**Background**

Glazing contractors set heavy panes on building sites where no crane can reach. A glazing operator that runs its own fleet, and pays for its repairs, wants a walk-behind, battery-driven vacuum glass lifter on wheels. One person should fetch a pane, carry it through the building and set it.

**Goals**

- Carry 280 kg with the pane 770 mm ahead of the front axle, and 140 kg at 1,250 mm.
- Set a 280 kg pane upright with its centre anywhere from 0.75 to 2.2 m above the floor.
- At about 1.2 m height, tilt the pane 60° either way from upright.
- Turn the pane a quarter turn in its own plane, and swing it a quarter turn to either side.
- Shift sideways by 40 mm each way for the last adjustment.
- Travel at 4 km/h empty, and at creep speed with a pane on floors within 2° of level.
- Handle 20 panes on one charge.

**Constraints**

- Pass, empty, through a doorway 700 mm wide and 2,000 mm high.
- Weigh no more than 650 kg, for site hoists.
- Meet EN 13155: the vacuum holds twice the load, and on building sites still does so with one circuit lost.
- Block any move that would tip the machine, and warn of failing vacuum.
- Work outdoors in rain and dust.
- Use a 24 V supply, as the operator's workshop does.
- Wearing parts must be replaceable in that workshop without welding.
- Volume is 120 a year. The cost to make is to stay under €14,000.
- The maker is a steel fabricator with a small machine shop. Tooling for the whole product may cost €10,000, and there is no foundry or press shop in house.

---

**What the pane asks of the machine**

The rated pane weighs 2,747 N. At 770 mm it tips with 280 × 0.77 = 216 kg m, and 140 kg at 1,250 mm asks 175 kg m. The first case sizes the ballast and the lift. The worst case for the boom is the rated pane at 770 mm with the boom fully out, which happens at about 41° of lift.

**Standing firm without legs in front**

Legs reaching under the pane would save ballast, but they would meet the wall or sill being glazed. I use counterweight instead. Sixteen 20 mm steel plates, about 225 kg in all, hang some 0.83 m behind the front axle and give about 187 kg m. Mast, batteries and drive unit add the rest. I estimate that 404 kg would tip the machine with the boom level and in, and 210 kg with it out.

Loose plates of 11 and 19 kg can be hung by one person. Folding side arms carry rollers 12 mm off the floor, which catch a sideways lean.

**Reaching 2.2 m and still passing a door**

A vertical column tall enough for 2.2 m would not pass a 2,000 mm door unless it telescoped, and it would need a second slide for reach. A telescopic boom on a 1,077 mm high pivot does both jobs. It moves from -25° to +50° and extends 500 mm. The upright pane's centre then reaches 1,077 + 1,718 sin 50° + 81 cos 50° = 2,445 mm. With the boom in and lowered it stands at 636 mm.

- **Lift:** two 12 kN actuators act on a 407 mm lever with the boom level. Less 5% for the pins, they give about 9,200 N m, where load and boom ask 5,570. At the top the lever is 266 mm, which gives 6,060 against 5,310. They use 482 of their 500 mm stroke.
- **Telescope:** at 50° the weight along the boom is 2.6 kN. Friction of 0.2 on some 18 kN of guide forces adds 3.6 kN. The actuator gives 7 kN, so the margin is thin, and the push must be measured with the rated pane before release.
- **Inner boom:** 90 × 50 × 6 tube in S355. The rated pane bends it with 2,747 N × 1.11 m, or 97 MPa of the 355 at which it yields, before the head's own weight.

The inner boom runs in acetal pads at the mouth and an acetal cup at its tail. All of these are screwed on.

**Tilting through 140°**

An actuator on a plain arm loses lever quickly: at 70° from square only 34% is left. That needs a 240 mm arm directly over the head and about 450 mm of stroke. I put the arm on a rocker 148 mm further back and drive the head by roller chain, 15 teeth to 10. The rocker turns only 93° and the stroke falls to 317 mm.

At the worst end the lever is 143 mm, so 15 kN gives 15,000 × 0.143 / 1.5 = 1,430 N m, or about 1,370 after friction. The pane asks 1,220 there. The chain pulls 26 kN and breaks at 133. Two eccentrics take up its wear.

**Swing and rotation by hand**

The cost limit decides here. Two more geared drives would add motors, drivers and weight at the far end of the boom, and these moves happen once per pane. Swing and rotation are therefore manual, with sprung pins. If the swing axis lies level, a swung pane loads the swing's locking pin with 2,747 × 0.30 / 0.048 = 17 kN, so that pin is 20 mm hardened 42CrMo4 running through three plates.

Side shift is powered. A slide at the head would need ballast to match its weight, so I slide the front axle through the chassis instead, 50 mm each way. Some 7.5 kN rests on the axle; at a friction of 0.15 that asks 1.1 kN, and the actuator gives 2.5.

**Holding glass by friction**

Four pads of 330 mm seal at about 310 mm diameter. At -0.77 bar and a friction of 0.5 they hold 4 × 0.0755 m² × 77,000 Pa × 0.5 = 11.6 kN, or 4.2 times the rated pane. Two circuits, each with its own pump and reservoir, hold opposite diagonals. With one lost, the other holds 5.8 kN, still 2.1 times the rated pane; pads sealing at 220 mm would then just carry it. The larger pads add about 4 kg, which the outer counterweights balance by reaching 20 mm lower at the rear. The stop button cuts the drives but leaves pumps and alarm running.

**One wheel that drives, steers and weighs**

A single geared hub unit on the kingpin costs less than two driven front wheels. At 100 rpm on 215 mm it runs 4 km/h. Its 50 N m gives 465 N, while 843 kg on a 2° slope asks 289 N plus about 165 N of rolling drag.

The same wheel shows how near the machine is to tipping. A plunger follows the kingpin, and a switch opens when 70 kg is left on the wheel. After that only moves that shorten the reach remain.

The price is grip. On a 2° nose-down slope with the boom level I estimate 75 kg on this wheel, which needs a friction of 289 / 736 = 0.39 to hold. Friction in the kingpin's bushes can shift the switch by 10 kg, so it may also stop the machine there; the pane must travel with the boom 20° off level, which leaves about 90 kg. Backing up needs more than a wet floor gives, so the saving on driven front wheels is lost.

**Plate, tube and one mould**

At 120 a year, castings would spend the tooling money on patterns. Structure is laser-cut S355 plate and sawn tube, welded in jigs; covers are S235 sheet. Pivot seats are bored or reamed after welding, because welding moves them. Pins and hubs are turned. The suction pad, at 480 a year, is the one piece that earns a mould: EPDM bonded round a turned aluminium plate.

Actuators, drive unit, wheels, pumps, valve and electrics are bought, except for the interlock board. Two sealed 12 V 44 Ah lead-acid batteries serve the cost aim, and their weight is no loss here.

**Hoses and leads across moving joints**

Two 10 mm hoses, blue and black, rise inside the mast and loop past the boom pivot to the hand valve. They cross the telescope in a cable chain with the tilt cable, then hang in a slack loop to the head. The tiller lead has its own loop for 90° of steering each way. The control box has a gasketed lid, glands on top and grommets below.

**Building and repairing it**

Chassis, mast and tail are welded first, then bored, coated and bushed. Axle, wheels, stabilisers and steering follow, then vacuum and electrics, boom, counterweights, tilt drive and head, and last the pads. The cover lifts off after four screws. Bushes press out, and pads and guides unscrew.

**Check against the brief**

- 280 kg at 770 mm, 140 kg at 1,250 mm: drives and boom suffice, though the pad lips end at 1,243 mm, so 1,250 is reached only at the middle of a thick pane; stability to be tested with weights.
- Pane centre 0.75 to 2.2 m: met, 636 to 2,445 mm.
- Tilt 60° each way: met if the pane's centre may rise or sink 0.38 m on the way, 70° with the boom level, for 24 mm panes up to about 1.18 m high, as the hood's rounded front comes within 751 mm of the tilt pin. Facing down with the boom in, a taller one meets the hood before 60°. Raise the boom 9° first, and the tilt pin stands at 1,347 mm; the lower edge of a 1.5 m pane swings √(462² + 750²) = 881 mm round it and clears the 452 mm hood. Do you tilt taller ones that way?
- Quarter turn and quarter swing: met, 90° each way. Clamps that hold by friction could slip as a heavy pane is turned, so sprung 6 mm pins lock the frame's sleeves in holes 50 mm apart. Even if one pin took the whole rated pane, it would press on the 3 mm tube wall with 2,747 / (6 × 3) = 153 MPa. No catch enforces a level boom and an upright pane before swinging; the operator must see to it.
- Side shift 40 mm: met at the axle with 50 mm. What reaches the pane depends on how the rear wheel follows; to be tested.
- 4 km/h: met by gearing. Creeping on 2°: missed on a wet floor. The motor's rated 465 N barely covers the 454 asked, on an estimated drag; its peak of 125 N m gives 1,163 N for short climbs. But even with the boom 20° off level, backing up asks a grip of 454 / 883 = 0.51, too much for a wet floor. The wheel's grip, for holding as well, is to be tested, and is the main weak spot. The front wheels, which carry 768 kg, must be exchanged for motor wheels with spring brakes, since a 4-inch rim holds neither. Their size, and room for them beside the axle plates, are still to be worked out.
- 20 panes a charge: to be tested. A full lift takes 26 A for 69 s, or 0.5 Ah of 44.
- Doorway: met, 630 mm wide with stabilisers folded, axle centred, boom level and head swung aside; about 1,610 mm high.
- 650 kg: met, 563 kg by my sum of the pieces, with 87 kg left for the front wheel drives and the swing latch; to be weighed.
- EN 13155: twice the load is met on dry glass with both circuits, 11.6 kN where twice 280 kg asks 5.5. With one circuit lost it isn't shown: 2 × 0.0755 × 77,000 × 0.5 = 5.8 kN passes by only 6%, on an assumed friction. Pads sealing at 220 mm would hold 2.9 kN and limit a building site to 140 kg. At the alarm's -0.73 bar one circuit holds 5.5 kN, no more than twice 280 kg, so dry grip is to be tested, and the pads must grow if it falls short. On wet glass it is missed at 280 kg: if water halves the grip, one circuit holds twice 140 kg, which is therefore the building-site limit in rain. The full 280 kg stays open there: it asks twice the pad area, or can you work within that limit? Wet grip is to be tested too.
- Tipping: forward tipping is blocked, to be tested. Missed sideways: nothing stops a swing by hand with the side arms folded. A latch must free the swing pin only with the boom level and the pane upright, or with the pads empty. It must also hold boom and tilt still while the pin is out, and keep the boom level while a pane is swung with an arm folded. Spread arms reach 0.59 m aside, too far for a doorway or for glazing a wall beside the machine. With the boom level and in, the swung pane hangs 0.30 m aside and 0.453 m ahead of the axle. The line from the rear wheel through the front one passes there at 0.215 × 1.378 / 0.925 = 0.32 m, even with the axle shifted 50 mm; to be tested across a 2° slope.
- Vacuum warning: provided, to be tested.
- Rain and dust: the control box is sealed as described, to be tested. The actuators, drive unit, tiller head and pendant have no protection class in the model yet; it must be set before they are ordered.
- 24 V: met, by two 12 V batteries in series.
- Repair without welding: met, but dear for the sprockets, the kingpin and the frame's spindle. They are welded to rocker, head, guard disc and fork and are replaced with them. These four come off by pins, nuts and screws, and are supplied as spares ready welded.
- €14,000 to make, €10,000 of tooling: not costed. Bought units, shop hours, jigs and mould, with the front wheel drives, must be priced before release.

The swing latch and the front wheel drives are not in the model below yet. Please hold its release until they are in, until they, the telescope's push, the sleeve pins and the pads are tested, and until the whole is priced.

design.py (build123d, millimetres) builds the pieces and their assembly, and ends with product, the parts list, where each made piece names the folder of its shop programs. Its other words: bodies: what moves as one, the first standing still; joins: how the copies of a body hold; joints: a tree, each at 0 in the pose drawn; stops: copies that meet at the end of a range; loops: pins that close a linkage; couples: gears, screws, belts and cables; followers: pushed along until they touch; rolls: how it runs on the floor; springs: their two ends; cables: drawn only; order: each copy with the way it comes from, and how far; show: about six seconds of the product at work; along: threaded on before the wire is fixed; yearly: how many are made in a year; spec: the ratings, loads, sizes and flows of such a product; drives: what moves each axis; tools: tool points with their payload. Part 1 of 5:

FILE: design.py
"""Walk-behind vacuum glazing robot for panes to kg: x to its left, y rearward from the front axle, z up."""

import math
from collections import namedtuple

from build123d import *


# Front axle and side shift
TRACK, TYRE_D, TYRE_W = 530, 300, 100  # tyre 4.00-4
AXLE_Z, AXLE_D, JOURNAL_D, AXLE_SHOULDER, AXLE_END = 150, 35, 25, 204, 299.5
SHIFT, SHIFT_Y, SHIFT_SCREWS = 50, 80, 22  # the actuator lies behind the axle
GUIDE_Y, GUIDE_D, BUSH_SCREWS, BUSH_SEAT = -80, 20, 35, 52
HOUSING_D, HOUSING_FLATS = 84, 60  # the flats keep the bush housing's flange clear of the deck's weld
AXLE_PLAY, AXLE_BUSH_L, HOUSING_L, WIPER_D, WIPER_W = 0.1, 15, 32, 45, 7  # short bushes with play, as the axle bends by half a degree

# Chassis
PLATE, LUG, SHEET, FOOT = 8, 10, 2, 3.2  # FOOT: the mounting flange of bought units
CHASSIS_X, CHASSIS_LOW, DECK_Z, CHASSIS_FRONT, CHASSIS_KNEE = 146, 100, 200, -142, 557
INSIDE_X = CHASSIS_X - PLATE
RIB_Y = (222, 384, 480)  # behind the stabilisers, under the lift actuators and ahead of the mast
NOSE_BAR, NOSE_BAR_Z = 30, 110
TRAY_X, TRAY_FRONT, TRAY_REAR, TRAY_Z, TRAY_T, RISER_X = 254, 152, 324, 220, 3, 115
BATTERY, BATTERY_POSTS, BATTERY_X, BATTERY_Y, STRAP_SCREW_X = (197, 165, 170), (70, 58), 120, 238, 236
STRAP_W, STRAP_GAP = 30, 2.5  # the strap squeezes a rubber strip of 3 onto each battery
RESERVOIR_D, RESERVOIR_H, RESERVOIR_AT, PORT_R, DRAIN_Y = 88.9, 140, (86, 82), 23, 50
PUMP_AT, PUMP_SCREWS = (92, -60), 54
CONTROLLER_Y, CONTROLLER_SCREWS, CONTACTOR_Y, FUSE_Y, SMALL_SCREWS = -60, 68, 50, 100, 27
SIDE_FUSES_AT = (92, 19)  # the blade fuses on the left, the actuators' fuse on the right
DECK_HOLE = (30, 130)

# Cover
COVER_TOP, COVER_FRONT, COVER_R, COVER_LOW, WING_FRONT, WING_REAR, WING_LOW = 452, -162, 140, 125, 138, 338, 225
NOSE_X, WING_X = CHASSIS_X + 1 + SHEET, TRAY_X + SHEET  # the nose drops over the chassis with 1 to spare
WING_SCREW_Y, WING_SCREW_Z = (175, 301), 240
COVER_NOTCH = (28, 330, 12)  # corner and radius of the way out for hoses and cables
MUDGUARD_R, MUDGUARD_W, MUDGUARD_T, MUDGUARD_ANGLE = 190, 110, 3, 56

# Mast and tail
PIVOT_Y, PIVOT_Z, LEAN = 915, 1077, 18.4
MAST_A, MAST_X, MAST_T, HOSE_PORT, HOSE_ENTRY = 78, 38, 6, (-40, -130), -850
TAIL_X, TAIL_FRONT, TAIL_REAR, TAIL_LOW, TAIL_TOP = 60, 690, 1030, 385, 545
PEG_Y, PEG_Z, PEG_D, PEG_END = (749, 897), 458, 30, 271
WEIGHT_X, WEIGHT_T, WEIGHTS, FULL_WEIGHTS = 72, 20, 8, 3
TOW_RING, TOW_RING_Z, TOW_RING_DROOP = (12, 30, 52), 518, 50  # rod, radius, straight legs
MAST_GLANDS, MAST_SCREWS, SENSOR_ENTRY = (-234, -262, -290), [(-38, h) for h in (-284, -414, -544)], (-16, -234)
ELBOW_GROMMET, SENSOR_GROMMET = (22, 16, MAST_T), (10, 6, MAST_T)  # hole, bore, panel
TILLER_LEAD, LEAD_CLIP_AT, LEAD_CLIP_REACH, LEAD_CLIP_T = 12, (-42, 995), 14, 1.2  # the tiller's lead is clipped under the tail

# Steering
KINGPIN_Y, STEERING_TUBE_D, STEERING_BORE, GUARD_Z, GUARD_D, DRIVE_WHEEL_D = 925, 56, 36, 290, 290, 215
KINGPIN_D, KINGPIN_PLAY, KINGPIN_TOP, KINGPIN_DROP = 35, 0.08, 628, 6  # the kingpin turns in its bushes, and drops as the tail gets light
KINGPIN_COLLAR, COLLAR_Z, THRUST_WASHER = 56, 316, (38, 62, 1.5)  # they carry the tail
WIPER_SEAT_L, STEERING_SEAT_L, NIPPLE_Z = 9, 26, 365  # each bush lies behind a wiper, and grease fills the tube between them
DRIVE_SCREWS = [(x, y) for x in (-85, -50) for y in (-40, 40)]
GUARD_HOLE, DOG_T, DOG_Y, DOG_H, STEERING_STOP_R, STEERING_STOP_Z = (58, 42), 15, (38, 80), 42, 58, 326
TILLER_X, TILLER_T, TILLER_SEAT_Z, CROSS_BOLT_Z, HEAD_SCREWS = 20, 6, 558, 590, [(1176, 1062), (1176, 1040)]
BRACKET_Y, BRACKET_Z, BRACKET_T, BRACKET_SCREWS = (1150, 1320), 1022, 12, [(0, 1232), (0, 1302)]  # the tiller head sits on it
STRIP_SCREWS, HEAD_SEAM_Z, HEAD_BUTTONS = [(0, -35), (0, 135)], 1058, [(k * 22, 1400, 1103) for k in (1, -1)]
PENDANT_AT, PENDANT_LEAN, PENDANT = (1215, 1178), 19, (76, 44, 226)
GRIP_AT, GRIP_DROOP = (50, 1422, 1054), 11

# Overload switch. A sprung plunger presses on the kingpin, and the tail's weight keeps it up against the sensor. With 70 kg left on the
# rear wheel (38 of the steering itself, 32 of the spring) it has dropped 3 mm and the sensor opens, whatever the boom's pose. The bushes
# take 4.3 times the wheel's pull: greased, on hard chrome, they and the wipers shift that by 10 kg on the steepest floor allowed.
OVERLOAD_Z, OVERLOAD_X, OVERLOAD_Y, OVERLOAD_H, OVERLOAD_SCREWS = 722, 15, (-22, 28), 60, [(-15, 45), (18, 15)]
PLUNGER_D, PLUNGER_IN, PLUNGER_THREAD, SENSOR_L, SENSOR_GAP = 16, 33, 48, 40, 1.5
OVERLOAD_SPRING, OVERLOAD_SPRING_L = (26, 3.5, 80), 55  # diameter, wire and free length; the nut sets it with a test weight

# Stabilisers
LEG_AT, LEG_DROOP, LEG_TUBE, LEG_LENGTH, LEG_LUG_R, LATCH_AT, ROLLER_D, ROLLER_W = (185, 226, 140), 13, 40, 380, 40, 68, 75, 30
LEG_GAP, LEG_STOP, LATCH_SCREWS = LEG_TUBE + 1, 30, [(x, y) for x in (-18, 18) for y in (-11.5, 11.5)]
LEG_ROOT = (-20, 100)  # solid from behind the pin to beyond the latch

# Boom: u along it from the pivot, v square to it upward, s to the robot's right
BOOM_DIP, LIFT_RANGE, STROKE = 17.5, (-25, 50), 500
BOOM_V, BOOM_H, BOOM_W, BOOM_WALL, BOOM_REAR, BOOM_FRONT = 145, 120, 80, 5, -70, 915
BOOM_TOP, FORK_S = BOOM_V + BOOM_H / 2, BOOM_W / 2
INNER_H, INNER_W, INNER_WALL, INNER_CORNER, INNER_REAR, INNER_FRONT, INNER_MITRE = 90, 50, 6, 9, -25, 962, 14
BULKHEAD_RECESS, BULKHEAD_GAP, BULKHEAD_DRAIN = 6, 0.15, 10  # it keeps the inner boom's mouth square when a swung pane twists the cheeks
WEAR_U, WEAR_T, SHIM, WEAR_SCREWS = 885, 8.7, 1, 14  # shims set 0.3 of play a side
BLOCK_L, BLOCK_FLOOR, BLOCK_PLAY, BLOCK_SCREWS = 40, 10, 0.4, (26, 12)  # a cup over the inner boom's tail: its walls take the 8 kN, at 12 MPa
DOUBLER_L, BOOM_CORNER = 70, 8
LIFT_X, LIFT_FOOT, LIFT_LUG, LIFT_GAP = 95, (388, 232), (395, 115), 34
TELE_REAR, TELE_FRONT = (188, 50), (866, 50)
EYE_U, CAP_SCREW, VALVE_U, VALVE_SCREWS = 367, (-56, 20), 60, (-33, 212)
VALVE_SIDE_SCREWS = [(VALVE_U + k * 24, 174) for k in (1, -1)]
VALVE_TAPS = (40, 30, 80)  # a gauge port on the pad side of each circuit, and the lead of the valve's switch
FLAG_SCREW, BOOM_FLAG_ANGLE = 32, 73
CHAIN_S, CHAIN_REAR, CHAIN_LOW, CHAIN_R, CHAIN_LOOP, CHAIN_END, CHAIN_W, CHAIN_H = -75, 440, 165, 52, 1030, 715, 42, 26  # a slim chain close to the cheek, which the swung frame passes
CHAIN_LANE = 11  # both hoses and the tilt cable lie side by side in the chain
TROUGH_SCREWS, SHELF_SCREWS = (630, 790), (728, 748)
JUNCTION_AT, MANIFOLD_AT, MANIFOLD_ANGLE, BLOCK_HOLES = (555, 270), (985, 190), -38, 18

# Tilt drive
TILT_AT, TILT_PITCH, TILT_RANGE = (1218, 81), 12.6, (-100, 40)
# Chain ANSI 100H-V breaks at 133 kN, 5 times the 26 kN of the rated pane
PITCH, TEETH, LINKS, CENTRES, CHAIN_SLOPE = 31.75, (15, 10), 22, 148.5, 5.4
ROCKER_L, ROCKER_ANGLE, ROCKER_GAP, TILT_REAR = 218, 104, 45, (430, 278)
HUB_D, HUB_L, PIN_D, MEDIUM_PIN_D, SMALL_PIN_D, EYE_W, BOSS_L = 45, 76, 25, 20, 16, 30, 16
# The rocker's pin lies in two eccentrics, which are turned alike to tension the chain and clamped through their slots. From where they
# stand with a new chain they draw the pin back 3.8 mm, which takes up 1 % of wear
THROW, ECCENTRIC_D, ECCENTRIC_T, ECCENTRIC_SET, SLOT_R, SLOT_ANGLE, SLOT_W = 5, 44, BOSS_L / 2, 15, 35, 30, 12
HUB_BEVEL = 4.5  # the groove for the weld where a plate lies flush with a hub's end
SMALL_SEAT, PIVOT_SEAT, LARGE_SEAT = 18, 28, 39  # H7 for composite bushes 16, 25 and 35
CLIP_PLAY, SHIM_RING = 2.6, 2  # a welded fork may come out 2.6 wide or 1.2 narrow; the shim ring under the circlip is picked to suit
FORK_W, SPACER_L = BOOM_W + 2 * LUG, FORK_S - EYE_W / 2 - 0.5

# Head: n toward the pane from the tilt pin, w across it upward, s to the robot's right
DISC_N, DISC_T, DISC_D, SWING_N, SECTOR_R, SECTOR_W = 68, 12, 160, 150, 58, 24
# Swing lock. With the rated pane swung out and the axis level, its hardened pin takes 17 kN and bends with 250 MPa
LOCK_D, LOCK_R, LOCK_PLAY, LOCK_GRIP_D, LOCK_GRIP_H, LOCK_HANDLE = 20, 48, 0.1, 36, 16, 60
LOCK_CROSS_ANGLE, LOCK_SPRING = -35, (29, 1.8, 44)  # the cross pin lies near the neutral plane; the spring's diameter, wire and free length
LOCK_TRAVEL = 12  # of every spring bolt
FORK_R, FORK_FRONT, FORK_FRONT_T, STOP, STOP_L, HEAD_STOP_W = 36, 216, 16, 12, 30, 20
ROTATION_STOP_R, ROTATION_STOP_L, DISC_FLATS = 68, 16, 140  # with the fork swung out, the stop passes beside a flat of the tilt disc
SPINDLE_D, FRAME_HUB_N, FRAME_HUB_L, FRAME_HUB_D, NUT_N = 35, 234, 70, 60, 314.2
NUT_PIN_N = NUT_N + 18.5  # 1 over the floor of the castle nut's slots, so that the nut can go back to the next slot
SPINDLE_HEAD = (50, 7)  # behind the fork's front
INDEX_N, INDEX_T, INDEX_D, INDEX_R, INDEX_HOLES, BOLT_N = 240, 15, 150, 60, 16, 203
BOLT_D, BOLT_FOOT, BOLT_SCREWS = 12, 5, [(x, y) for x in (-20, 20) for y in (-20, 20)]

# Frame and pads
BAR, BAR_N, BAR_END, SLEEVE, SLEEVE_IN, SLEEVE_OUT, GUSSET_S = 40, 275, 580, 45, 456, 551, 35
UPRIGHT, UPRIGHT_S, UPRIGHT_L, HOLDER, HOLDER_L, STOP_BOLT_IN = 35, 526, 700, 40, 75, 11
UPRIGHT_N = BAR_N + SLEEVE / 2 + UPRIGHT / 2
SLEEVE_PIN_D, SLEEVE_PIN_TRAVEL, SLEEVE_STEP, SLEEVE_NUT_H = 6, 6, 50, 10  # sprung pins lock the sleeves in rows of holes
STEM_D, STEM_TUBE_D, STEM_TUBE_N, STEM_TUBE_L, STEM_BUSH_L, PAD_TRAVEL = 16, 30, 282, 70, 15, 15
PAD_S, PAD_W, PAD_N, PAD_D, PAD_DEPTH, PAD_PORT_R = UPRIGHT_S + HOLDER / 2 + STEM_TUBE_D / 2, 289, 406, 330, 32, 51
SPRING_D, SPRING_WIRE, SPRING_FREE = 28, 3, 66
PAD_MOULD_R = 58  # three blind holes locate the back plate in its mould
PAD_CORNERS = [(-1, 1), (-1, -1), (1, 1), (1, -1)]  # side and height: left upper, left lower, right upper, right lower
PORT_ANGLES, ELBOW_ANGLES, STUD_RINGS, STUD_ROWS = (45, 262, 141, 155), (-55, 25, 0, 85), 12, 36
HOSE, HOSE_N, Y_PIECE_AT, TIES = 10, 325, (-128, -72), [(-112, -207), (-106, -426), (-146, 235)]  # the hoses hang under the crossbar
G14, G14_PITCH = 13.16, 1.337  # vacuum ports G1/4, ISO 228

# Control box: x forward, y up the mast, z from its left wall toward the lid
BOX_AT, BOX_W, BOX_L, BOX_D, BOX_TAB = (-153, -512, 30), 150, 354, 77, (190, 45)
DRIVERS, DRIVER_SCREWS = [(-46, 10), (0, 10), (46, 10), (-46, -95), (0, -95)], 40  # telescope, side shift, tilt, and both channels of the lift controller
BOARD, BOARD_Y, BOARD_HOLES, STANDOFF = (130, 90, 1.6), 110, [(x, y) for x in (-60, -20, 20, 60) for y in (-40, 40)], 8
PLUG_ROW = 31  # the middle of each plug, in the upper (1) or the lower row (-1)
PLUGS = {"J1": (-24, -1), "J2": (-48, 1), "J3": (-32, 1), "J4": (14, 1), "J5": (-48, -1), "J6": (0, -1), "J7": (42, 1), "J8": (-15, 1), "J9": (52, -1), "J10": (17, -1), "J11": (41.5, -1), "J12": (29.2, -1)}
GLANDS, GLAND_Z, GROMMETS, GROMMET_Z = (-42, -12, 18), 24, (-40, 0, 40), 38
TWIN_HOLES = (2.3, -2.3)  # the first gland's seal has a hole for each of its two leads
BOX_GROMMET, DECK_GROMMET, GUARD_GROMMET, MAST_GROMMET = (30, 24, SHEET), (16, 12, PLATE), (28, 23, LUG), (36, 30, MAST_T)  # hole, bore, panel
SOCKET_Y, GAUGES, SOUNDER_Y, ISOLATOR_Y, PANEL_Z, LID_SCREWS = 145, (85, 30), -45, -125, 46, (50, 67)
GASKET, GASKET_GAP = (10, 3), 2  # foam strip, and what the lid squeezes it to
CHARGER_AT, CHARGER, CHARGER_SCREWS = (-7, 48), (120, 172, 35), 94


def sin(angle):
    return math.sin(math.radians(angle))


def cos(angle):
    return math.cos(math.radians(angle))


def tan(angle):
    return math.tan(math.radians(angle))


def polar(radius, angle, about=(0, 0)):
    return about[0] + radius * cos(angle), about[1] + radius * sin(angle)


X, Y, Z = Vector(1, 0, 0), Vector(0, 1, 0), Vector(0, 0, 1)
SIDES = (1, -1)


def seat(at, z=Z, x=None):
    """The place of a piece whose origin lies at a point, with its z and x axes in the given directions."""
    return Location(Plane(origin=at, x_dir=x or (Y if abs(Vector(z).normalized().X) > 0.9 else Vector(z).cross(X).cross(Vector(z))), z_dir=z))


def point(frame, *at):
    return tuple((frame * Pos(*at)).position)


def way(frame, direction):
    return tuple((frame * Pos(direction)).position - frame.position)


def mast_y(z, a):
    """Where the mast's face at depth a crosses the height z."""
    return PIVOT_Y - (PIVOT_Z - z) * tan(LEAN) + a / cos(LEAN)


def mast_foot(a):
    return (CHASSIS_LOW - PIVOT_Z + a * sin(LEAN)) / cos(LEAN)


def strut(foot, head, pin, frame=Location()):
    """The place of an actuator from its rear pin toward its rod's pin, and the length between them."""
    line = Vector(head) - Vector(foot)
    return frame * seat(foot, line, Vector(pin).cross(line)), line.length


# The links' own frames, in the working pose
WORLD = Location()
MAST = seat((0, PIVOT_Y, PIVOT_Z), X, (0, cos(LEAN), -sin(LEAN)))
BOX = MAST * seat(BOX_AT, -Z, -X)
STEER = Pos(0, KINGPIN_Y, 0)
STEERING_TUBE_LOW, STEERING_TUBE_TOP = COLLAR_Z + THRUST_WASHER[2], TILLER_SEAT_Z - KINGPIN_DROP
OVERLOAD = STEER * Pos(0, 0, OVERLOAD_Z)
HOLSTER = Pos(0, *PENDANT_AT) * Rot(PENDANT_LEAN, 0, 0)
LEGS = [seat((k * LEG_AT[0], *LEG_AT[1:]), (k * sin(LEG_DROOP), 0, cos(LEG_DROOP)), (k * cos(LEG_DROOP), 0, -sin(LEG_DROOP))) for k in SIDES]
WHEELS = [seat((k * TRACK / 2, 0, AXLE_Z), k * X) for k in SIDES]
RESERVOIRS = [Pos(k * RESERVOIR_AT[0], RESERVOIR_AT[1], DECK_Z) for k in SIDES]
BOOM = seat((0, PIVOT_Y, PIVOT_Z), -X, (0, -cos(BOOM_DIP), -sin(BOOM_DIP)))
ROCKER_AT = polar(CENTRES, 180 - CHAIN_SLOPE, TILT_AT)
ROCKER_TIP = polar(ROCKER_L, ROCKER_ANGLE, ROCKER_AT)
ECCENTRIC_ANGLE = -90 - CHAIN_SLOPE - ECCENTRIC_SET
ECCENTRIC_AT = polar(THROW, ECCENTRIC_ANGLE, ROCKER_AT)
TENSION_BOLT_AT = polar(SLOT_R, ECCENTRIC_ANGLE + ECCENTRIC_SET, ECCENTRIC_AT)
ROCKER = BOOM * Pos(*ROCKER_AT) * Rot(0, 0, ROCKER_ANGLE)
CHAIN = BOOM * Pos(*ROCKER_AT) * Rot(0, 0, -CHAIN_SLOPE)
MANIFOLD = BOOM * Pos(*MANIFOLD_AT, FORK_W / 2) * Rot(0, 0, MANIFOLD_ANGLE)
JUNCTION = BOOM * Pos(*JUNCTION_AT, FORK_W / 2)
HEAD = BOOM * Pos(*TILT_AT) * Rot(0, 0, BOOM_DIP + TILT_PITCH)
FRAME_HALVES = [HEAD * Rot(180, 0, 0), HEAD]  # the left half is the right half turned over
HOLDERS = [HEAD * seat((UPRIGHT_N, w * PAD_W, s * UPRIGHT_S), X, s * Z) for s, w in PAD_CORNERS]
PADS = [HEAD * seat((PAD_N, w * PAD_W, s * PAD_S), X, (0, sin(turn), -cos(turn))) for (s, w), turn in zip(PAD_CORNERS, PORT_ANGLES)]
LIFTS, (LIFT_LENGTH, _) = zip(*(strut((k * LIFT_X, *LIFT_FOOT), point(BOOM, *LIFT_LUG, -k * LIFT_X), -X) for k in SIDES))
TELE, TELE_LENGTH = strut((*TELE_REAR, 0), (*TELE_FRONT, 0), -Z, BOOM)
TILTER, TILT_LENGTH = strut((*TILT_REAR, 0), (*ROCKER_TIP, 0), Z, BOOM)
SHIFTER = seat((-INSIDE_X, SHIFT_Y, AXLE_Z), X)
LATCHES = [leg * Pos(LATCH_AT, 0, LEG_TUBE / 2) * Rot(0, 0, 180) for leg in LEGS]
ROTATION_BOLT = HEAD * seat((BOLT_N, FORK_W / 2, 0), Y, X)
GRIPS = [Pos(k * GRIP_AT[0], *GRIP_AT[1:]) * Rot(0, k * GRIP_DROOP, 0) for k in SIDES]
PORT_SPOTS = (180, 60, -60)  # check valve, filter and switch, in degrees from the rear

# Holes that are drilled, reamed or tapped after cutting, in each piece's own coordinates
Bore = namedtuple("Bore", "kind d at depth along pitch blind", defaults=((0, 0, -1), None, False))
COARSE = {3: 0.5, 4: 0.7, 5: 0.8, 6: 1, 8: 1.25, 10: 1.5, 12: 1.75}


def bores(kind, d, thickness, *spots, pitch=None):
    """Holes through a plate that lies on z = 0."""
    return [Bore(kind, d, (*spot, thickness), thickness, pitch=pitch) for spot in spots]


def cross_hole(d, z):
    """The hole for the swing lock's cross pin, through a diameter d."""
    return Bore("drill", 5, (*polar(d / 2, LOCK_CROSS_ANGLE), z), d, (*polar(-1, LOCK_CROSS_ANGLE), 0))


DECK_SCREWS = [
    *((k * PUMP_AT[0], PUMP_AT[1] + j * PUMP_SCREWS) for k in SIDES for j in SIDES),
    *((0, CONTROLLER_Y + j * CONTROLLER_SCREWS) for j in SIDES),
    *((k * SMALL_SCREWS, y) for y in (CONTACTOR_Y, FUSE_Y) for k in SIDES),
    *((k * SIDE_FUSES_AT[0] + j * SMALL_SCREWS, SIDE_FUSES_AT[1]) for k in SIDES for j in SIDES),
]
DRAINS = [(k * RESERVOIR_AT[0], DRAIN_Y) for k in SIDES]
LID_NUT_HOLES = [Bore("drill", 5.4, (k * LID_SCREWS[0], 0, LID_SCREWS[1]), SHEET, (0, -1, 0)) for k in SIDES]
HOLES = {
    "chassis_side": [Bore("ream", 23, (0, GUIDE_Y, 0), PLATE, (-1, 0, 0))],
    "deck": bores("tap", 5, PLATE, *DECK_SCREWS) + bores("tap", G14, PLATE, *DRAINS, pitch=G14_PITCH),
    "lift_foot_lug": bores("ream", SMALL_PIN_D, LUG, (0, 0)),
    "upper_leg_lug": bores("ream", SMALL_PIN_D, LUG, (0, 0)),
    "lower_leg_lug": bores("ream", SMALL_PIN_D, LUG, (0, 0)),
    "battery_tray": bores("drill", 8.7, TRAY_T, *((k * STRAP_SCREW_X, BATTERY_Y) for k in SIDES)) + [Bore("drill", 8.7, (k * TRAY_X, y, WING_SCREW_Z - TRAY_Z), TRAY_T, (-k, 0, 0)) for k in SIDES for y in WING_SCREW_Y],
    "reservoir_cap": bores("tap", G14, PLATE, *(polar(PORT_R, 90 + angle) for angle in PORT_SPOTS), pitch=G14_PITCH),
    "right_mast_side": bores("tap", 5, MAST_T, *MAST_SCREWS),
    "mast_front": bores("tap", 6, MAST_T, *((BOX_AT[2] - BOX_TAB[1], BOX_AT[1] + k * BOX_TAB[0]) for k in SIDES)) + bores("tap", 16, MAST_T, *((0, h) for h in MAST_GLANDS), pitch=1.5),
    "tail_bottom": bores("tap", 4, LUG, (LEAD_CLIP_AT[0] + LEAD_CLIP_REACH, LEAD_CLIP_AT[1])),
    "steering_tube": [Bore("tap", 6, (0, STEERING_TUBE_D / 2, NIPPLE_Z - STEERING_TUBE_LOW), (STEERING_TUBE_D - STEERING_BORE) / 2 + 0.5, (0, -1, 0))],
    "overload_lug": bores("tap", 6, LUG, *OVERLOAD_SCREWS),
    "overload_block": [
        Bore("ream", SMALL_SEAT, (0, 0, 0), PLUNGER_IN + 3, (0, 0, 1), blind=True),
        Bore("tap", 12, (0, 0, OVERLOAD_H), OVERLOAD_H - PLUNGER_IN - 3, pitch=1),
        *(Bore("drill", 6.6, (OVERLOAD_X, *spot), 2 * OVERLOAD_X, (-1, 0, 0)) for spot in OVERLOAD_SCREWS),
    ],
    "weight_collar": [Bore("tap", 8, (0, 25, 16), 12, (0, -1, 0))],
    "axle": [Bore("tap", 10, (0, 0, k * AXLE_END), 22, (0, 0, -k), blind=True) for k in SIDES],
    "guide_bar": [Bore("tap", 8, (0, 0, k * AXLE_SHOULDER), 16, (0, 0, -k), blind=True) for k in SIDES],
    "axle_bush_housing": [Bore("tap", 6, (k * BUSH_SCREWS, 0, -PLATE), PLATE, (0, 0, 1)) for k in SIDES],
    "axle_end_plate": bores("ream", JOURNAL_D, LUG, (0, 0)),
    "stabiliser_root": [Bore("ream", SMALL_PIN_D, (0, 0, LEG_TUBE / 2), LEG_TUBE), *(Bore("tap", 5, (LATCH_AT + x, y, LEG_TUBE / 2), 9, blind=True) for x, y in LATCH_SCREWS)],
    "stabiliser_end": bores("tap", 12, 15, (0, 0)),
    "kingpin": [Bore("drill", 10.2, (12.5, 0, CROSS_BOLT_Z - GUARD_Z), 25, (-1, 0, 0))],
    "tiller_block": [Bore("drill", 10.2, (TILLER_X, 0, 0), 2 * TILLER_X, (-1, 0, 0)), Bore("ream", 25, (0, 0, 25), 57)],
    "tiller_back_strip": bores("tap", 5, TILLER_T, *STRIP_SCREWS),
    "control_box": [
        *bores("drill", 3, SHEET, *((x, y + k * DRIVER_SCREWS) for x, y in DRIVERS for k in SIDES)),
        *bores("drill", 4, SHEET, *((CHARGER_AT[0], CHARGER_AT[1] + k * CHARGER_SCREWS) for k in SIDES)),
        *bores("drill", 4.2, SHEET, *((x, BOARD_Y + y) for x, y in BOARD_HOLES)),
    ],
    "control_box_top": LID_NUT_HOLES,
    "control_box_bottom": LID_NUT_HOLES,
    "outer_boom": [
        *(Bore("drill", 6.6, (WEAR_U, k * BOOM_H / 2, j * WEAR_SCREWS), BOOM_WALL, (0, -k, 0)) for k in SIDES for j in SIDES),
        *(Bore("drill", 6.6, (WEAR_U, j * WEAR_SCREWS, k * FORK_S), BOOM_WALL, (0, 0, -k)) for k in SIDES for j in SIDES),
        *(Bore("tap", 5, (CAP_SCREW[0], BOOM_H / 2, k * CAP_SCREW[1]), BOOM_WALL, (0, -1, 0)) for k in SIDES),
        *(Bore("tap", 5, (u, BOOM_H / 2, 0), BOOM_WALL, (0, -1, 0)) for u in VALVE_SCREWS),
        *(Bore("tap", 5, (u, CHAIN_LOW - BOOM_V - 26, -FORK_S), BOOM_WALL, (0, 0, 1)) for u in TROUGH_SCREWS),
    ],
    "boom_side": bores("ream", PIN_D, LUG, (0, 0)) + bores("ream", SMALL_PIN_D, LUG, TELE_REAR) + bores("tap", 8, LUG, polar(FLAG_SCREW, BOOM_FLAG_ANGLE)) + bores("tap", 5, LUG, *VALVE_SIDE_SCREWS),
    "lift_lug": bores("ream", SMALL_PIN_D, LUG, (0, 0)),
    "lifting_eye": bores("drill", 6, LUG, (14, 18), (-14, 18)),
    "inner_boom_end": bores("tap", 8, LUG, *((k * BLOCK_SCREWS[0], j * BLOCK_SCREWS[1]) for k in SIDES for j in SIDES)),
    "cheek": [
        *bores("ream", PIN_D, LUG, TILT_AT),
        *bores("ream", SMALL_PIN_D, LUG, TELE_FRONT),
        *bores("ream", MEDIUM_PIN_D, LUG, TILT_REAR),
        *bores("tap", 10, LUG, TENSION_BOLT_AT),
        *bores("tap", 5, LUG, *(polar(k * BLOCK_HOLES, 0, JUNCTION_AT) for k in SIDES), *(polar(k * BLOCK_HOLES, MANIFOLD_ANGLE, MANIFOLD_AT) for k in SIDES)),
    ],
    "chain_eccentric": bores("ream", PIN_D, ECCENTRIC_T + LUG, (-THROW, 0)),
    "rocker_plate": bores("ream", SMALL_PIN_D, PLATE, (ROCKER_L, 0)),
    "swing_sector": bores("ream", LOCK_D, DISC_T, (-LOCK_R, 0)),
    "swing_lock_pin": [cross_hole(LOCK_D, FORK_W / 2 - SECTOR_W + LOCK_GRIP_H / 2)],
    "swing_lock_grip": [cross_hole(LOCK_GRIP_D, LOCK_GRIP_H / 2), *(Bore("tap", 8, (0, k * LOCK_GRIP_D / 2, LOCK_GRIP_H / 2), 10, (0, -k, 0)) for k in SIDES)],
    "upper_fork_plate": bores("ream", PIN_D, LUG, (0, 0)) + bores("tap", 6, LUG, *((BOLT_N - SWING_N + x, y) for x, y in BOLT_SCREWS)),
    "lower_fork_plate": bores("ream", PIN_D, LUG, (0, 0)) + bores("tap", 8, LUG, (FLAG_SCREW, 0)) + bores("drill", LOCK_D + 0.5, LUG, *(polar(LOCK_R, angle) for angle in range(90, 271, 45))),
    "spindle": [Bore("drill", 5, (12, 0, NUT_PIN_N - FORK_FRONT), 24, (-1, 0, 0))],
    "index_disc": [Bore("drill", BOLT_D + 0.5, (*polar(INDEX_R, 360 * k / INDEX_HOLES), 0), 10, (0, 0, 1), blind=True) for k in range(INDEX_HOLES) if 2 * k != INDEX_HOLES],
    "crossbar_half": [
        Bore("drill", 6.6, (0, BAR / 2, BAR_END - STOP_BOLT_IN), BAR, (0, -1, 0)),
        *(Bore("drill", SLEEVE_PIN_D + 0.5, (0, BAR / 2, SLEEVE_IN + 20 - k * SLEEVE_STEP), 3, (0, -1, 0)) for k in range(8)),
    ],
    "crossbar_sleeve": [Bore("drill", 13, (0, SLEEVE / 2, 20), SHEET, (0, -1, 0))],
    "upright": [
        *(Bore("drill", 6.6, (UPRIGHT / 2, 0, k * (UPRIGHT_L / 2 - STOP_BOLT_IN)), UPRIGHT, (-1, 0, 0)) for k in SIDES),
        *(Bore("drill", SLEEVE_PIN_D + 0.5, (-UPRIGHT / 2, 0, k * (PAD_W - j * SLEEVE_STEP)), 3, (1, 0, 0)) for k in SIDES for j in range(5)),
    ],
    "holder_sleeve": [Bore("drill", 13, (-HOLDER / 2, 0, 0), SHEET, (1, 0, 0))],
    "pad_stem": [Bore("tap", 8, (0, 0, 0), 16, blind=True)],
    "pad_plate": bores("tap", G14, 14, (PAD_PORT_R, 0), pitch=G14_PITCH) + [Bore("drill", 4, (*polar(PAD_MOULD_R, angle), 0), 4, (0, 0, 1), blind=True) for angle in range(60, 360, 120)],
}
# Outside threads cut on the lathe: diameter, pitch, from z, to z
MALE_THREADS = {"overload_plunger": (12, 1.75, 0, PLUNGER_THREAD - 2), "spindle": (24, 2, 122, 96), "pad_stem": (12, 1.75, -143, -127)}


def pitch_of(hole):
    return hole.pitch or COARSE[hole.d]


def pilot(hole):
    """The drill's diameter and depth for a tapped hole."""
    return round((hole.d - pitch_of(hole)) * 10) / 10, hole.depth + 3 * pitch_of(hole) * hole.blind


# Features that the pieces share; those without a result act on the part being built


def outline(*corners):
    """A sketch through corners (x, y), each rounded if it has a radius as third size."""
    edges, ends = [], []
    for before, corner, after in zip((corners[-1], *corners), corners, (*corners[1:], corners[0])):
        at = Vector(*corner[:2])
        if len(corner) < 3:
            ends.append((at, at))
            continue
        back, on = (Vector(*before[:2]) - at).normalized(), (Vector(*after[:2]) - at).normalized()
        half = math.acos(back.dot(on)) / 2
        ends.append((at + back * corner[2] / math.tan(half), at + on * corner[2] / math.tan(half)))
        edges.append(Edge.make_three_point_arc(ends[-1][0], at + (back + on).normalized() * corner[2] * (1 / math.sin(half) - 1), ends[-1][1]))
    edges += [Edge.make_line(a[1], b[0]) for a, b in zip(ends, ends[1:] + ends[:1]) if (a[1] - b[0]).length > 1e-6]
    face = Face(Wire(edges))
    return Sketch([face if face.normal_at().Z > 0 else -face])


def strip(t, *corners):
    """The section of sheet of thickness t, bent to the left along its outer skin; inner corners give the outer radius."""
    inner = []
    for k, corner in enumerate(corners):
        legs = [(Vector(*b[:2]) - Vector(*a[:2])).normalized() for a, b in zip(corners, corners[1:])][max(k - 1, 0):k + 1]
        normal = Z.cross(legs[0] + legs[-1]).normalized()
        at = Vector(*corner[:2]) + normal * t / normal.dot(Z.cross(legs[0]))
        inner.append((at.X, at.Y, *(r - math.copysign(t, legs[0].cross(legs[-1]).Z) for r in corner[2:])))
    return outline(*corners, *inner[::-1])


def oblong(x0, x1, y0, y1, r=0):
    return outline(*((x, y, r) if r else (x, y) for x, y in ((x0, y0), (x1, y0), (x1, y1), (x0, y1))))


def prism(sketch, start, end, plane=Plane.XY, mode=Mode.ADD):
    extrude(plane.offset(start) * sketch, end - start, dir=plane.z_dir, mode=mode)


def slab(x0, x1, y0, y1, z0, z1, r=0, mode=Mode.ADD):
    prism(oblong(x0, x1, y0, y1, r), z0, z1, mode=mode)


def rod(d, start, end, mode=Mode.ADD):
    line = Vector(end) - Vector(start)
    add(Solid.make_cylinder(d / 2, line.length, Plane(origin=start, z_dir=line)), mode=mode)


def pierce(d, *spots, plane=Plane.XY, span=(-1, 60)):
    add([Solid.make_cylinder(d / 2, span[1] - span[0], Plane(origin=plane.from_local_coords((*spot, span[0])), z_dir=plane.z_dir)) for spot in spots], mode=Mode.SUBTRACT)


def lathe(*corners, at=Location(), mode=Mode.ADD):
    """Revolves a half section of corners (radius, z) about z."""
    revolve(at * (Plane.XZ * outline(*corners)), Axis(at), mode=mode)


def hexagon(af, z0, z1, mode=Mode.ADD):
    prism(outline(*(polar(af / 2 / cos(30), 60 * k) for k in range(6))), z0, z1, mode=mode)


def tube(w, h, wall, r, start, end, plane=Plane.XY):
    prism(oblong(-w / 2, w / 2, -h / 2, h / 2, r), start, end, plane)
    prism(oblong(wall - w / 2, w / 2 - wall, wall - h / 2, h / 2 - wall, r - wall), start, end, plane, Mode.SUBTRACT)


def sleeve(bore, d, z0, z1, lead=0.5, edge=0.5):
    """A turned ring with a lead-in at both mouths."""
    a, b = bore / 2, d / 2
    lathe((a + lead, z0), (b - edge, z0), (b, z0 + edge), (b, z1 - edge), (b - edge, z1), (a + lead, z1), (a, z1 - lead), (a, z0 + lead))


def machine(folder):
    for hole in HOLES[folder]:
        rod(hole.d, hole.at, Vector(hole.at) + Vector(hole.along) * hole.depth, Mode.SUBTRACT)
        if hole.blind:
            d, depth = pilot(hole) if hole.kind == "tap" else (hole.d, hole.depth)
            lathe((0, 0), (d / 2, 0), (d / 2, depth), (0, depth + d / 2 / tan(59)), at=seat(hole.at, hole.along), mode=Mode.SUBTRACT)


SIDE, FRONT = Plane.YZ, Plane((0, 0, 0), x_dir=(1, 0, 0), z_dir=(0, -1, 0))  # sketches in (y, z) and in (x, z)


# Chassis


def make_chassis_side():
    half, run = (DECK_Z - CHASSIS_LOW) / 2, CHASSIS_X - MAST_X - PLATE * cos(45)
    with BuildPart() as side:
        prism(strip(PLATE, (0, CHASSIS_FRONT), (0, CHASSIS_KNEE, 28), (-run, CHASSIS_KNEE + run)), -half, half)
        pierce(BUSH_SEAT + 0.3, (0, 0), plane=SIDE, span=(-PLATE, 0))
        pierce(24, (SHIFT_Y, 0), plane=SIDE, span=(-PLATE, 0))
        pierce(6.6, *(spot for k in SIDES for spot in ((k * BUSH_SCREWS, 0), (SHIFT_Y, k * SHIFT_SCREWS))), plane=SIDE, span=(-PLATE, 0))
        machine("chassis_side")
    return side.part


def make_deck():
    knee = CHASSIS_KNEE - PLATE * tan(22.5)
    half = [(INSIDE_X, CHASSIS_FRONT), (INSIDE_X, knee, 21), (MAST_X + 10, knee + INSIDE_X - MAST_X - 10), (MAST_X, knee + INSIDE_X - MAST_X - 10), (MAST_X, mast_y(DECK_Z - PLATE, -MAST_A) - 0.3)]
    with BuildPart() as deck:
        prism(outline(*half, *((-c[0], *c[1:]) for c in half[::-1])), 0, PLATE)
        pierce(DECK_GROMMET[0], DECK_HOLE)
        machine("deck")
    return deck.part


def make_chassis_rib():
    with BuildPart() as rib:
        prism(outline((-INSIDE_X, 0), (INSIDE_X, 0), (INSIDE_X, 80), (INSIDE_X - 12, 92), (12 - INSIDE_X, 92), (-INSIDE_X, 80)), 0, PLATE)
    return rib.part


def make_nose_bar():
    with BuildPart() as bar:
        prism(oblong(-NOSE_BAR / 2, NOSE_BAR / 2, -NOSE_BAR / 2, NOSE_BAR / 2, 2), -NOSE_X, NOSE_X, SIDE)
    return bar.part


def make_lift_foot_lug():
    drop = LIFT_FOOT[1] - DECK_Z
    with BuildPart() as lug:
        prism(outline((-26, -drop), (26, -drop), (18, 19, 17), (-18, 19, 17)), 0, LUG)
        machine("lift_foot_lug")
    return lug.part


def leg_root(z):
    """How far behind its pivot a stabiliser's lug meets the chassis, at height z over the arm's axis."""
    return (CHASSIS_X - LEG_AT[0] - z * sin(LEG_DROOP)) / cos(LEG_DROOP)


def make_upper_leg_lug():
    root, r = leg_root(LEG_GAP / 2), LEG_LUG_R
    with BuildPart() as lug:
        prism(outline((root, -r), (r, -r, r), (r, r, r), (root, r)), 0, LUG)
        for angle in (0, 90, -90):  # notches for the spring bolt, spread and folded
            prism(Rot(0, 0, angle) * oblong(r - 10, r + 5, -5.6, 5.6, 1), 0, LUG, mode=Mode.SUBTRACT)
        machine("upper_leg_lug")
    return lug.part


def make_lower_leg_lug():
    root, r = leg_root(-LEG_GAP / 2 - LUG), LEG_LUG_R
    with BuildPart() as lug:
        prism(outline((root, -r), (r + 4, -r, 8), (r + 4, r, 8), (root, r)), 0, LUG)
        machine("lower_leg_lug")
    return lug.part


def make_tray_riser():
    with BuildPart() as riser:
        tube(30, TRAY_Z - DECK_Z, 2, 3, -85, 85, FRONT)
    return riser.part


def make_battery_tray():
    r = 2 * TRAY_T
    with BuildPart() as tray:
        prism(strip(TRAY_T, (-TRAY_X, 32), (-TRAY_X, 0, r), (TRAY_X, 0, r), (TRAY_X, 32)), r + 1 - TRAY_REAR, -TRAY_FRONT - r - 1, FRONT)
        prism(strip(TRAY_T, (TRAY_FRONT, 20), (TRAY_FRONT, 0, r), (TRAY_REAR, 0, r), (TRAY_REAR, 20)), 30 - TRAY_X, TRAY_X - 30, SIDE)
        machine("battery_tray")
    return tray.part


def make_battery_spacer():
    x = BATTERY_X - BATTERY[0] / 2 - 0.5
    with BuildPart() as spacer:
        slab(-x, x, -60, 60, 0, PLATE, 4)
        for k in SIDES:  # room for the welds
            slab(k * x - 9, k * x + 9, -48, 48, 0, PLATE, 5, Mode.SUBTRACT)
    return spacer.part


def make_battery_strap():
    x, top, foot = BATTERY_X + BATTERY[0] / 2 + 0.5 + SHEET, BATTERY[2] + STRAP_GAP + SHEET, STRAP_SCREW_X + 10
    with BuildPart() as strap:
        prism(strip(SHEET, (foot, SHEET), (x, SHEET, 2), (x, top, 4), (-x, top, 4), (-x, SHEET, 2), (-foot, SHEET)), -STRAP_W / 2, STRAP_W / 2, FRONT)
        pierce(6.6, (STRAP_SCREW_X, 0), (-STRAP_SCREW_X, 0))
    return strap.part


def make_reservoir_tube():
    with BuildPart() as shell:
        rod(RESERVOIR_D, (0, 0, 0), (0, 0, RESERVOIR_H))
        pierce(RESERVOIR_D - 2 * 3.2, (0, 0), span=(0, RESERVOIR_H))
    return shell.part


def make_reservoir_cap():
    with BuildPart() as cap:
        rod(RESERVOIR_D - 3, (0, 0, 0), (0, 0, PLATE))
        machine("reservoir_cap")
    return cap.part


# Mast and tail


def mast_side():
    prism(outline((-MAST_A, mast_foot(-MAST_A)), (MAST_A, mast_foot(MAST_A)), (MAST_A, MAST_A, MAST_A), (-MAST_A, MAST_A, MAST_A)), 0, MAST_T)
    pierce(HUB_D + 0.3, (0, 0))
    pierce(ELBOW_GROMMET[0], HOSE_PORT)


def make_mast_side():
    with BuildPart() as side:
        mast_side()
    return side.part


def make_right_mast_side():
    with BuildPart() as side:
        mast_side()
        machine("right_mast_side")
    return side.part


def make_mast_front():
    with BuildPart() as front:
        slab(MAST_T - MAST_X, MAST_X - MAST_T, mast_foot(MAST_T - MAST_A), -40, 0, MAST_T)
        pierce(MAST_GROMMET[0], (0, HOSE_ENTRY))  # the hoses' way in
        machine("mast_front")
    return front.part


def make_mast_back():
    with BuildPart() as back:
        prism(strip(MAST_T, (MAST_A, mast_foot(MAST_A)), (MAST_A, MAST_A, MAST_A), (-MAST_A, MAST_A, MAST_A), (-MAST_A, -40)), MAST_T - MAST_X, MAST_X - MAST_T)
        pierce(SENSOR_GROMMET[0], SENSOR_ENTRY[::-1], plane=SIDE, span=(MAST_A - MAST_T, MAST_A))
    return back.part


def tail_outline(top):
    notch = mast_y(top, MAST_A) + 0.2
    return outline((MAST_X, TAIL_FRONT), (TAIL_X, TAIL_FRONT), (TAIL_X, TAIL_REAR), (-TAIL_X, TAIL_REAR), (-TAIL_X, TAIL_FRONT), (-MAST_X, TAIL_FRONT), (-MAST_X, notch), (MAST_X, notch))


def make_tail_top():
    with BuildPart() as plate:
        prism(tail_outline(TAIL_TOP), 0, LUG)
        pierce(STEERING_TUBE_D + 0.3, (0, KINGPIN_Y))
    return plate.part


def make_tail_bottom():
    with BuildPart() as plate:
        prism(tail_outline(TAIL_LOW + LUG), 0, LUG)
        pierce(STEERING_TUBE_D + 0.3, (0, KINGPIN_Y))
        machine("tail_bottom")
    return plate.part


def make_tail_side():
    with BuildPart() as side:
        slab(TAIL_FRONT, TAIL_REAR, TAIL_LOW + LUG, TAIL_TOP - LUG, 0, PLATE)
        pierce(PEG_D + 0.3, *((y, PEG_Z) for y in PEG_Y))
    return side.part


def make_tail_end():
    with BuildPart() as end:
        slab(PLATE - TAIL_X, TAIL_X - PLATE, TAIL_LOW + LUG, TAIL_TOP - LUG, 0, PLATE)
    return end.part


def make_tow_ring():
    d, r, leg = TOW_RING
    with BuildPart() as ring:
        with BuildLine() as path:
            Line((r, 0), (r, leg))
            ThreePointArc((r, leg), (0, leg + r), (-r, leg))
            Line((-r, leg), (-r, 0))
        with BuildSketch(Plane((r, 0, 0), z_dir=Y)):
            Circle(d / 2)
        sweep(path=path.line)
    return ring.part


def make_steering_tube():
    r, a, c, length = STEERING_TUBE_D / 2, LARGE_SEAT / 2, WIPER_D / 2, STEERING_TUBE_TOP - STEERING_TUBE_LOW
    end = [(STEERING_BORE / 2, STEERING_SEAT_L), (a, STEERING_SEAT_L), (a, WIPER_SEAT_L + 1), (a + 1, WIPER_SEAT_L), (c, WIPER_SEAT_L), (c, 0.5), (c + 0.5, 0), (r - 1, 0), (r, 1)]
    with BuildPart() as barrel:
        lathe(*end, *((radius, length - z) for radius, z in end[::-1]))
        machine("steering_tube")
    return barrel.part


def make_steering_stop():
    with BuildPart() as half_ring:
        rod(2 * STEERING_STOP_R, (0, 0, 0), (0, 0, LUG))
        pierce(STEERING_TUBE_D + 0.3, (0, 0))
        split(bisect_by=FRONT.offset(DOG_T / 2))
    return half_ring.part


def make_overload_lug():
    low, top = (mast_y(OVERLOAD_Z + z, MAST_A) - KINGPIN_Y for z in (0, OVERLOAD_H))
    with BuildPart() as lug:
        prism(outline((low, 0), (OVERLOAD_Y[1], 0, 3), (OVERLOAD_Y[1], OVERLOAD_H, 3), (top, OVERLOAD_H)), 0, LUG)
        machine("overload_lug")
    return lug.part


def make_overload_block():
    with BuildPart() as block:
        slab(-OVERLOAD_X, OVERLOAD_X, *OVERLOAD_Y, 0, OVERLOAD_H)
        machine("overload_block")
    return block.part


def make_overload_plunger():
    r, top, (d, _, _, root) = (PLUNGER_D - 0.05) / 2, OVERLOAD_Z + PLUNGER_IN - KINGPIN_TOP, MALE_THREADS["overload_plunger"]
    with BuildPart() as plunger:
        lathe((0, 0), (4.8, 0), (d / 2, 1.2), (d / 2, root), (4.7, root), (4.7, PLUNGER_THREAD + 2), (r - 1, PLUNGER_THREAD + 2), (r, PLUNGER_THREAD + 3), (r, top - 1), (r - 1, top), (0, top))
    return plunger.part


def make_overload_spring():
    d, wire, _ = OVERLOAD_SPRING
    with BuildPart() as spring:
        rod(d, (0, 0, 0), (0, 0, OVERLOAD_SPRING_L))
        pierce(d - 2 * wire, (0, 0))
    return spring.part


def make_stop_block():
    with BuildPart() as block:
        slab(-STOP / 2, STOP / 2, -STOP / 2, STOP / 2, 0, STOP_L)
    return block.part


def make_head_stop(length=SWING_N - FORK_R - DISC_N - DISC_T):
    with BuildPart() as block:
        slab(-STOP / 2, STOP / 2, -HEAD_STOP_W / 2, HEAD_STOP_W / 2, 0, length)
    return block.part


def make_rotation_stop():
    return make_head_stop(ROTATION_STOP_L)


def make_weight_peg():
    r, collar, end = PEG_D / 2, WEIGHT_X - TAIL_X, PEG_END - TAIL_X
    with BuildPart() as peg:
        lathe((0, -PLATE), (r - 1, -PLATE), (r, 1 - PLATE), (r, 0), (20, 0), (20, collar), (r, collar), (r, end - 3), (r - 3, end), (0, end))
    return peg.part


def weight_plate(*foot):
    prism(outline((700, TAIL_TOP + 2, 22), (608, 238, 22), *foot, (1041, TAIL_TOP + 2, 22)), 0, WEIGHT_T)
    prism(oblong(787, 930, 500, 526, 13), 0, WEIGHT_T, mode=Mode.SUBTRACT)  # hand hold
    r = PEG_D / 2 + 0.3
    pierce(2 * r, (PEG_Y[0], PEG_Z))
    prism(oblong(PEG_Y[1] - r - 1.5, PEG_Y[1] + r + 1.5, PEG_Z - r, PEG_Z + r, r), 0, WEIGHT_T, mode=Mode.SUBTRACT)  # a slot, as the pegs are welded


def make_outer_counterweight():
    with BuildPart() as weight:
        weight_plate((1041, 208, 22))
    return weight.part


def make_inner_counterweight():
    with BuildPart() as weight:
        weight_plate((745, 235, 15), (790, 395, 30), (1041, 395, 15))  # cut away over the drive unit
    return weight.part


def make_weight_collar():
    with BuildPart() as collar:
        sleeve(PEG_D + 0.2, 50, 0, 32, edge=2)
        machine("weight_collar")
    return collar.part


# Cover


def make_cover():
    top, r, gap = COVER_TOP, 2 * SHEET, 0.3
    with BuildPart() as cover:
        prism(strip(SHEET, (WING_FRONT + r, top), (COVER_FRONT, top, COVER_R), (COVER_FRONT, COVER_LOW)), SHEET - NOSE_X, NOSE_X - SHEET, SIDE)
        prism(strip(SHEET, (WING_X, WING_LOW), (WING_X, top, r), (-WING_X, top, r), (-WING_X, WING_LOW)), -WING_REAR, -WING_FRONT - r, FRONT)
        for k in SIDES:
            prism(strip(SHEET, (WING_FRONT + 2 * r, top), (WING_FRONT, top, r), (WING_FRONT, WING_LOW)), *sorted((k * (NOSE_X + 1), k * (WING_X - r))), SIDE)
            slab(*sorted((k * TRAY_X, k * WING_X)), WING_FRONT + gap, WING_REAR, WING_LOW, top - r - 2)  # the sides close the corners
        pierce(6.6, *((y, WING_SCREW_Z) for y in WING_SCREW_Y), plane=SIDE, span=(-WING_X, WING_X))
    return cover.part

def make_cover_back():
    half = [COVER_NOTCH, (COVER_NOTCH[0], WING_LOW, 3), (TRAY_X, WING_LOW), (TRAY_X, COVER_TOP - SHEET, SHEET)]
    with BuildPart() as back:
        prism(outline(*half, *((-c[0], *c[1:]) for c in half[::-1])), 0, SHEET)
    return back.part


def make_nose_side():
    notch = GUIDE_Y - 35
    with BuildPart() as side:
        prism(outline((COVER_FRONT, COVER_LOW), (notch, COVER_LOW, 4), (notch, DECK_Z - 4, 10), (WING_FRONT + SHEET, DECK_Z - 4, 4), (WING_FRONT + SHEET, COVER_TOP), (COVER_FRONT, COVER_TOP, COVER_R)), 0, SHEET)
    return side.part


def mudguard(side):
    r, reach = MUDGUARD_R, MUDGUARD_R * tan(MUDGUARD_ANGLE / 2)
    tip = polar(reach + 25, 180 + MUDGUARD_ANGLE, (-reach, r))
    prism(strip(MUDGUARD_T, (WING_FRONT, r), (-reach, r, r), tip), *sorted((0, side * MUDGUARD_W)), SIDE)


def make_left_mudguard():
    with BuildPart() as guard:
        mudguard(1)
        fillet(guard.edges().group_by(Axis.X)[-1].sort_by(Axis.Y)[:3].sort_by(SortBy.LENGTH)[0], 20)
    return guard.part


def make_right_mudguard():
    with BuildPart() as guard:
        add(mirror(make_left_mudguard(), Plane.YZ, mode=Mode.PRIVATE))
    return guard.part


# Front axle


def make_axle():
    r, journal = (AXLE_D - AXLE_PLAY) / 2, (JOURNAL_D - 0.03) / 2
    half = [(journal - 1, AXLE_END), (journal, AXLE_END - 1), (journal, AXLE_SHOULDER), (r - 1, AXLE_SHOULDER), (r, AXLE_SHOULDER - 1)]
    with BuildPart() as axle:
        lathe((0, AXLE_END), *half, *((a, -z) for a, z in half[::-1]), (0, -AXLE_END))
        machine("axle")
    return axle.part


def make_guide_bar():
    r, end = (GUIDE_D - 0.08) / 2, AXLE_SHOULDER
    with BuildPart() as bar:
        lathe((0, end), (r - 1, end), (r, end - 1), (r, 1 - end), (r - 1, -end), (0, -end))
        machine("guide_bar")
    return bar.part


def make_axle_bush_housing():
    a, b, c, rear = LARGE_SEAT / 2, BUSH_SEAT / 2, WIPER_D / 2, PLATE - HOUSING_L
    bore = [(c + 0.5, rear), (c, rear + 0.5), (c, rear + WIPER_W), (a + 1, rear + WIPER_W), (a, rear + WIPER_W + 1)]
    with BuildPart() as housing:
        lathe((b - 1, PLATE), (b, PLATE - 1), (b, 0), (HOUSING_D / 2, 0), (HOUSING_D / 2, -PLATE), (b, -PLATE), (b, rear + 1), (b - 1, rear), *bore, *((r, PLATE + rear - z) for r, z in bore[::-1]))
        slab(-HOUSING_D, HOUSING_D, -HOUSING_FLATS / 2, HOUSING_FLATS / 2, rear, PLATE, mode=Mode.INTERSECT)
        machine("axle_bush_housing")
    return housing.part


def make_axle_end_plate():
    with BuildPart() as plate:
        prism(oblong(GUIDE_Y - 20, SHIFT_Y + 20, -25, 25, 20), 0, LUG)
        pierce(9, (GUIDE_Y, 0), (SHIFT_Y, 0))
        machine("axle_end_plate")
    return plate.part


# Stabilisers


def make_stabiliser_root():
    with BuildPart() as root:
        prism(oblong(-LEG_TUBE / 2, LEG_TUBE / 2, -LEG_TUBE / 2, LEG_TUBE / 2, 2), *LEG_ROOT, SIDE)
        machine("stabiliser_root")
    return root.part


def make_stabiliser_arm():
    with BuildPart() as arm:
        tube(LEG_TUBE, LEG_TUBE, 3, 5, LEG_ROOT[1], LEG_LENGTH - 15, SIDE)
    return arm.part


def make_stabiliser_end():
    with BuildPart() as end:
        slab(-LEG_TUBE / 2, LEG_TUBE / 2, -LEG_TUBE / 2, LEG_TUBE / 2, 0, 15, 5)
        machine("stabiliser_end")
    return end.part


def make_stabiliser_roller():
    r = ROLLER_D / 2
    with BuildPart() as roller:
        lathe((8.75, 0), (r - 4, 0), (r, 4), (r, ROLLER_W - 4), (r - 4, ROLLER_W), (14, ROLLER_W), (14, 19.4), (8.25, 19.4), (8.25, 0.5))
    return roller.part
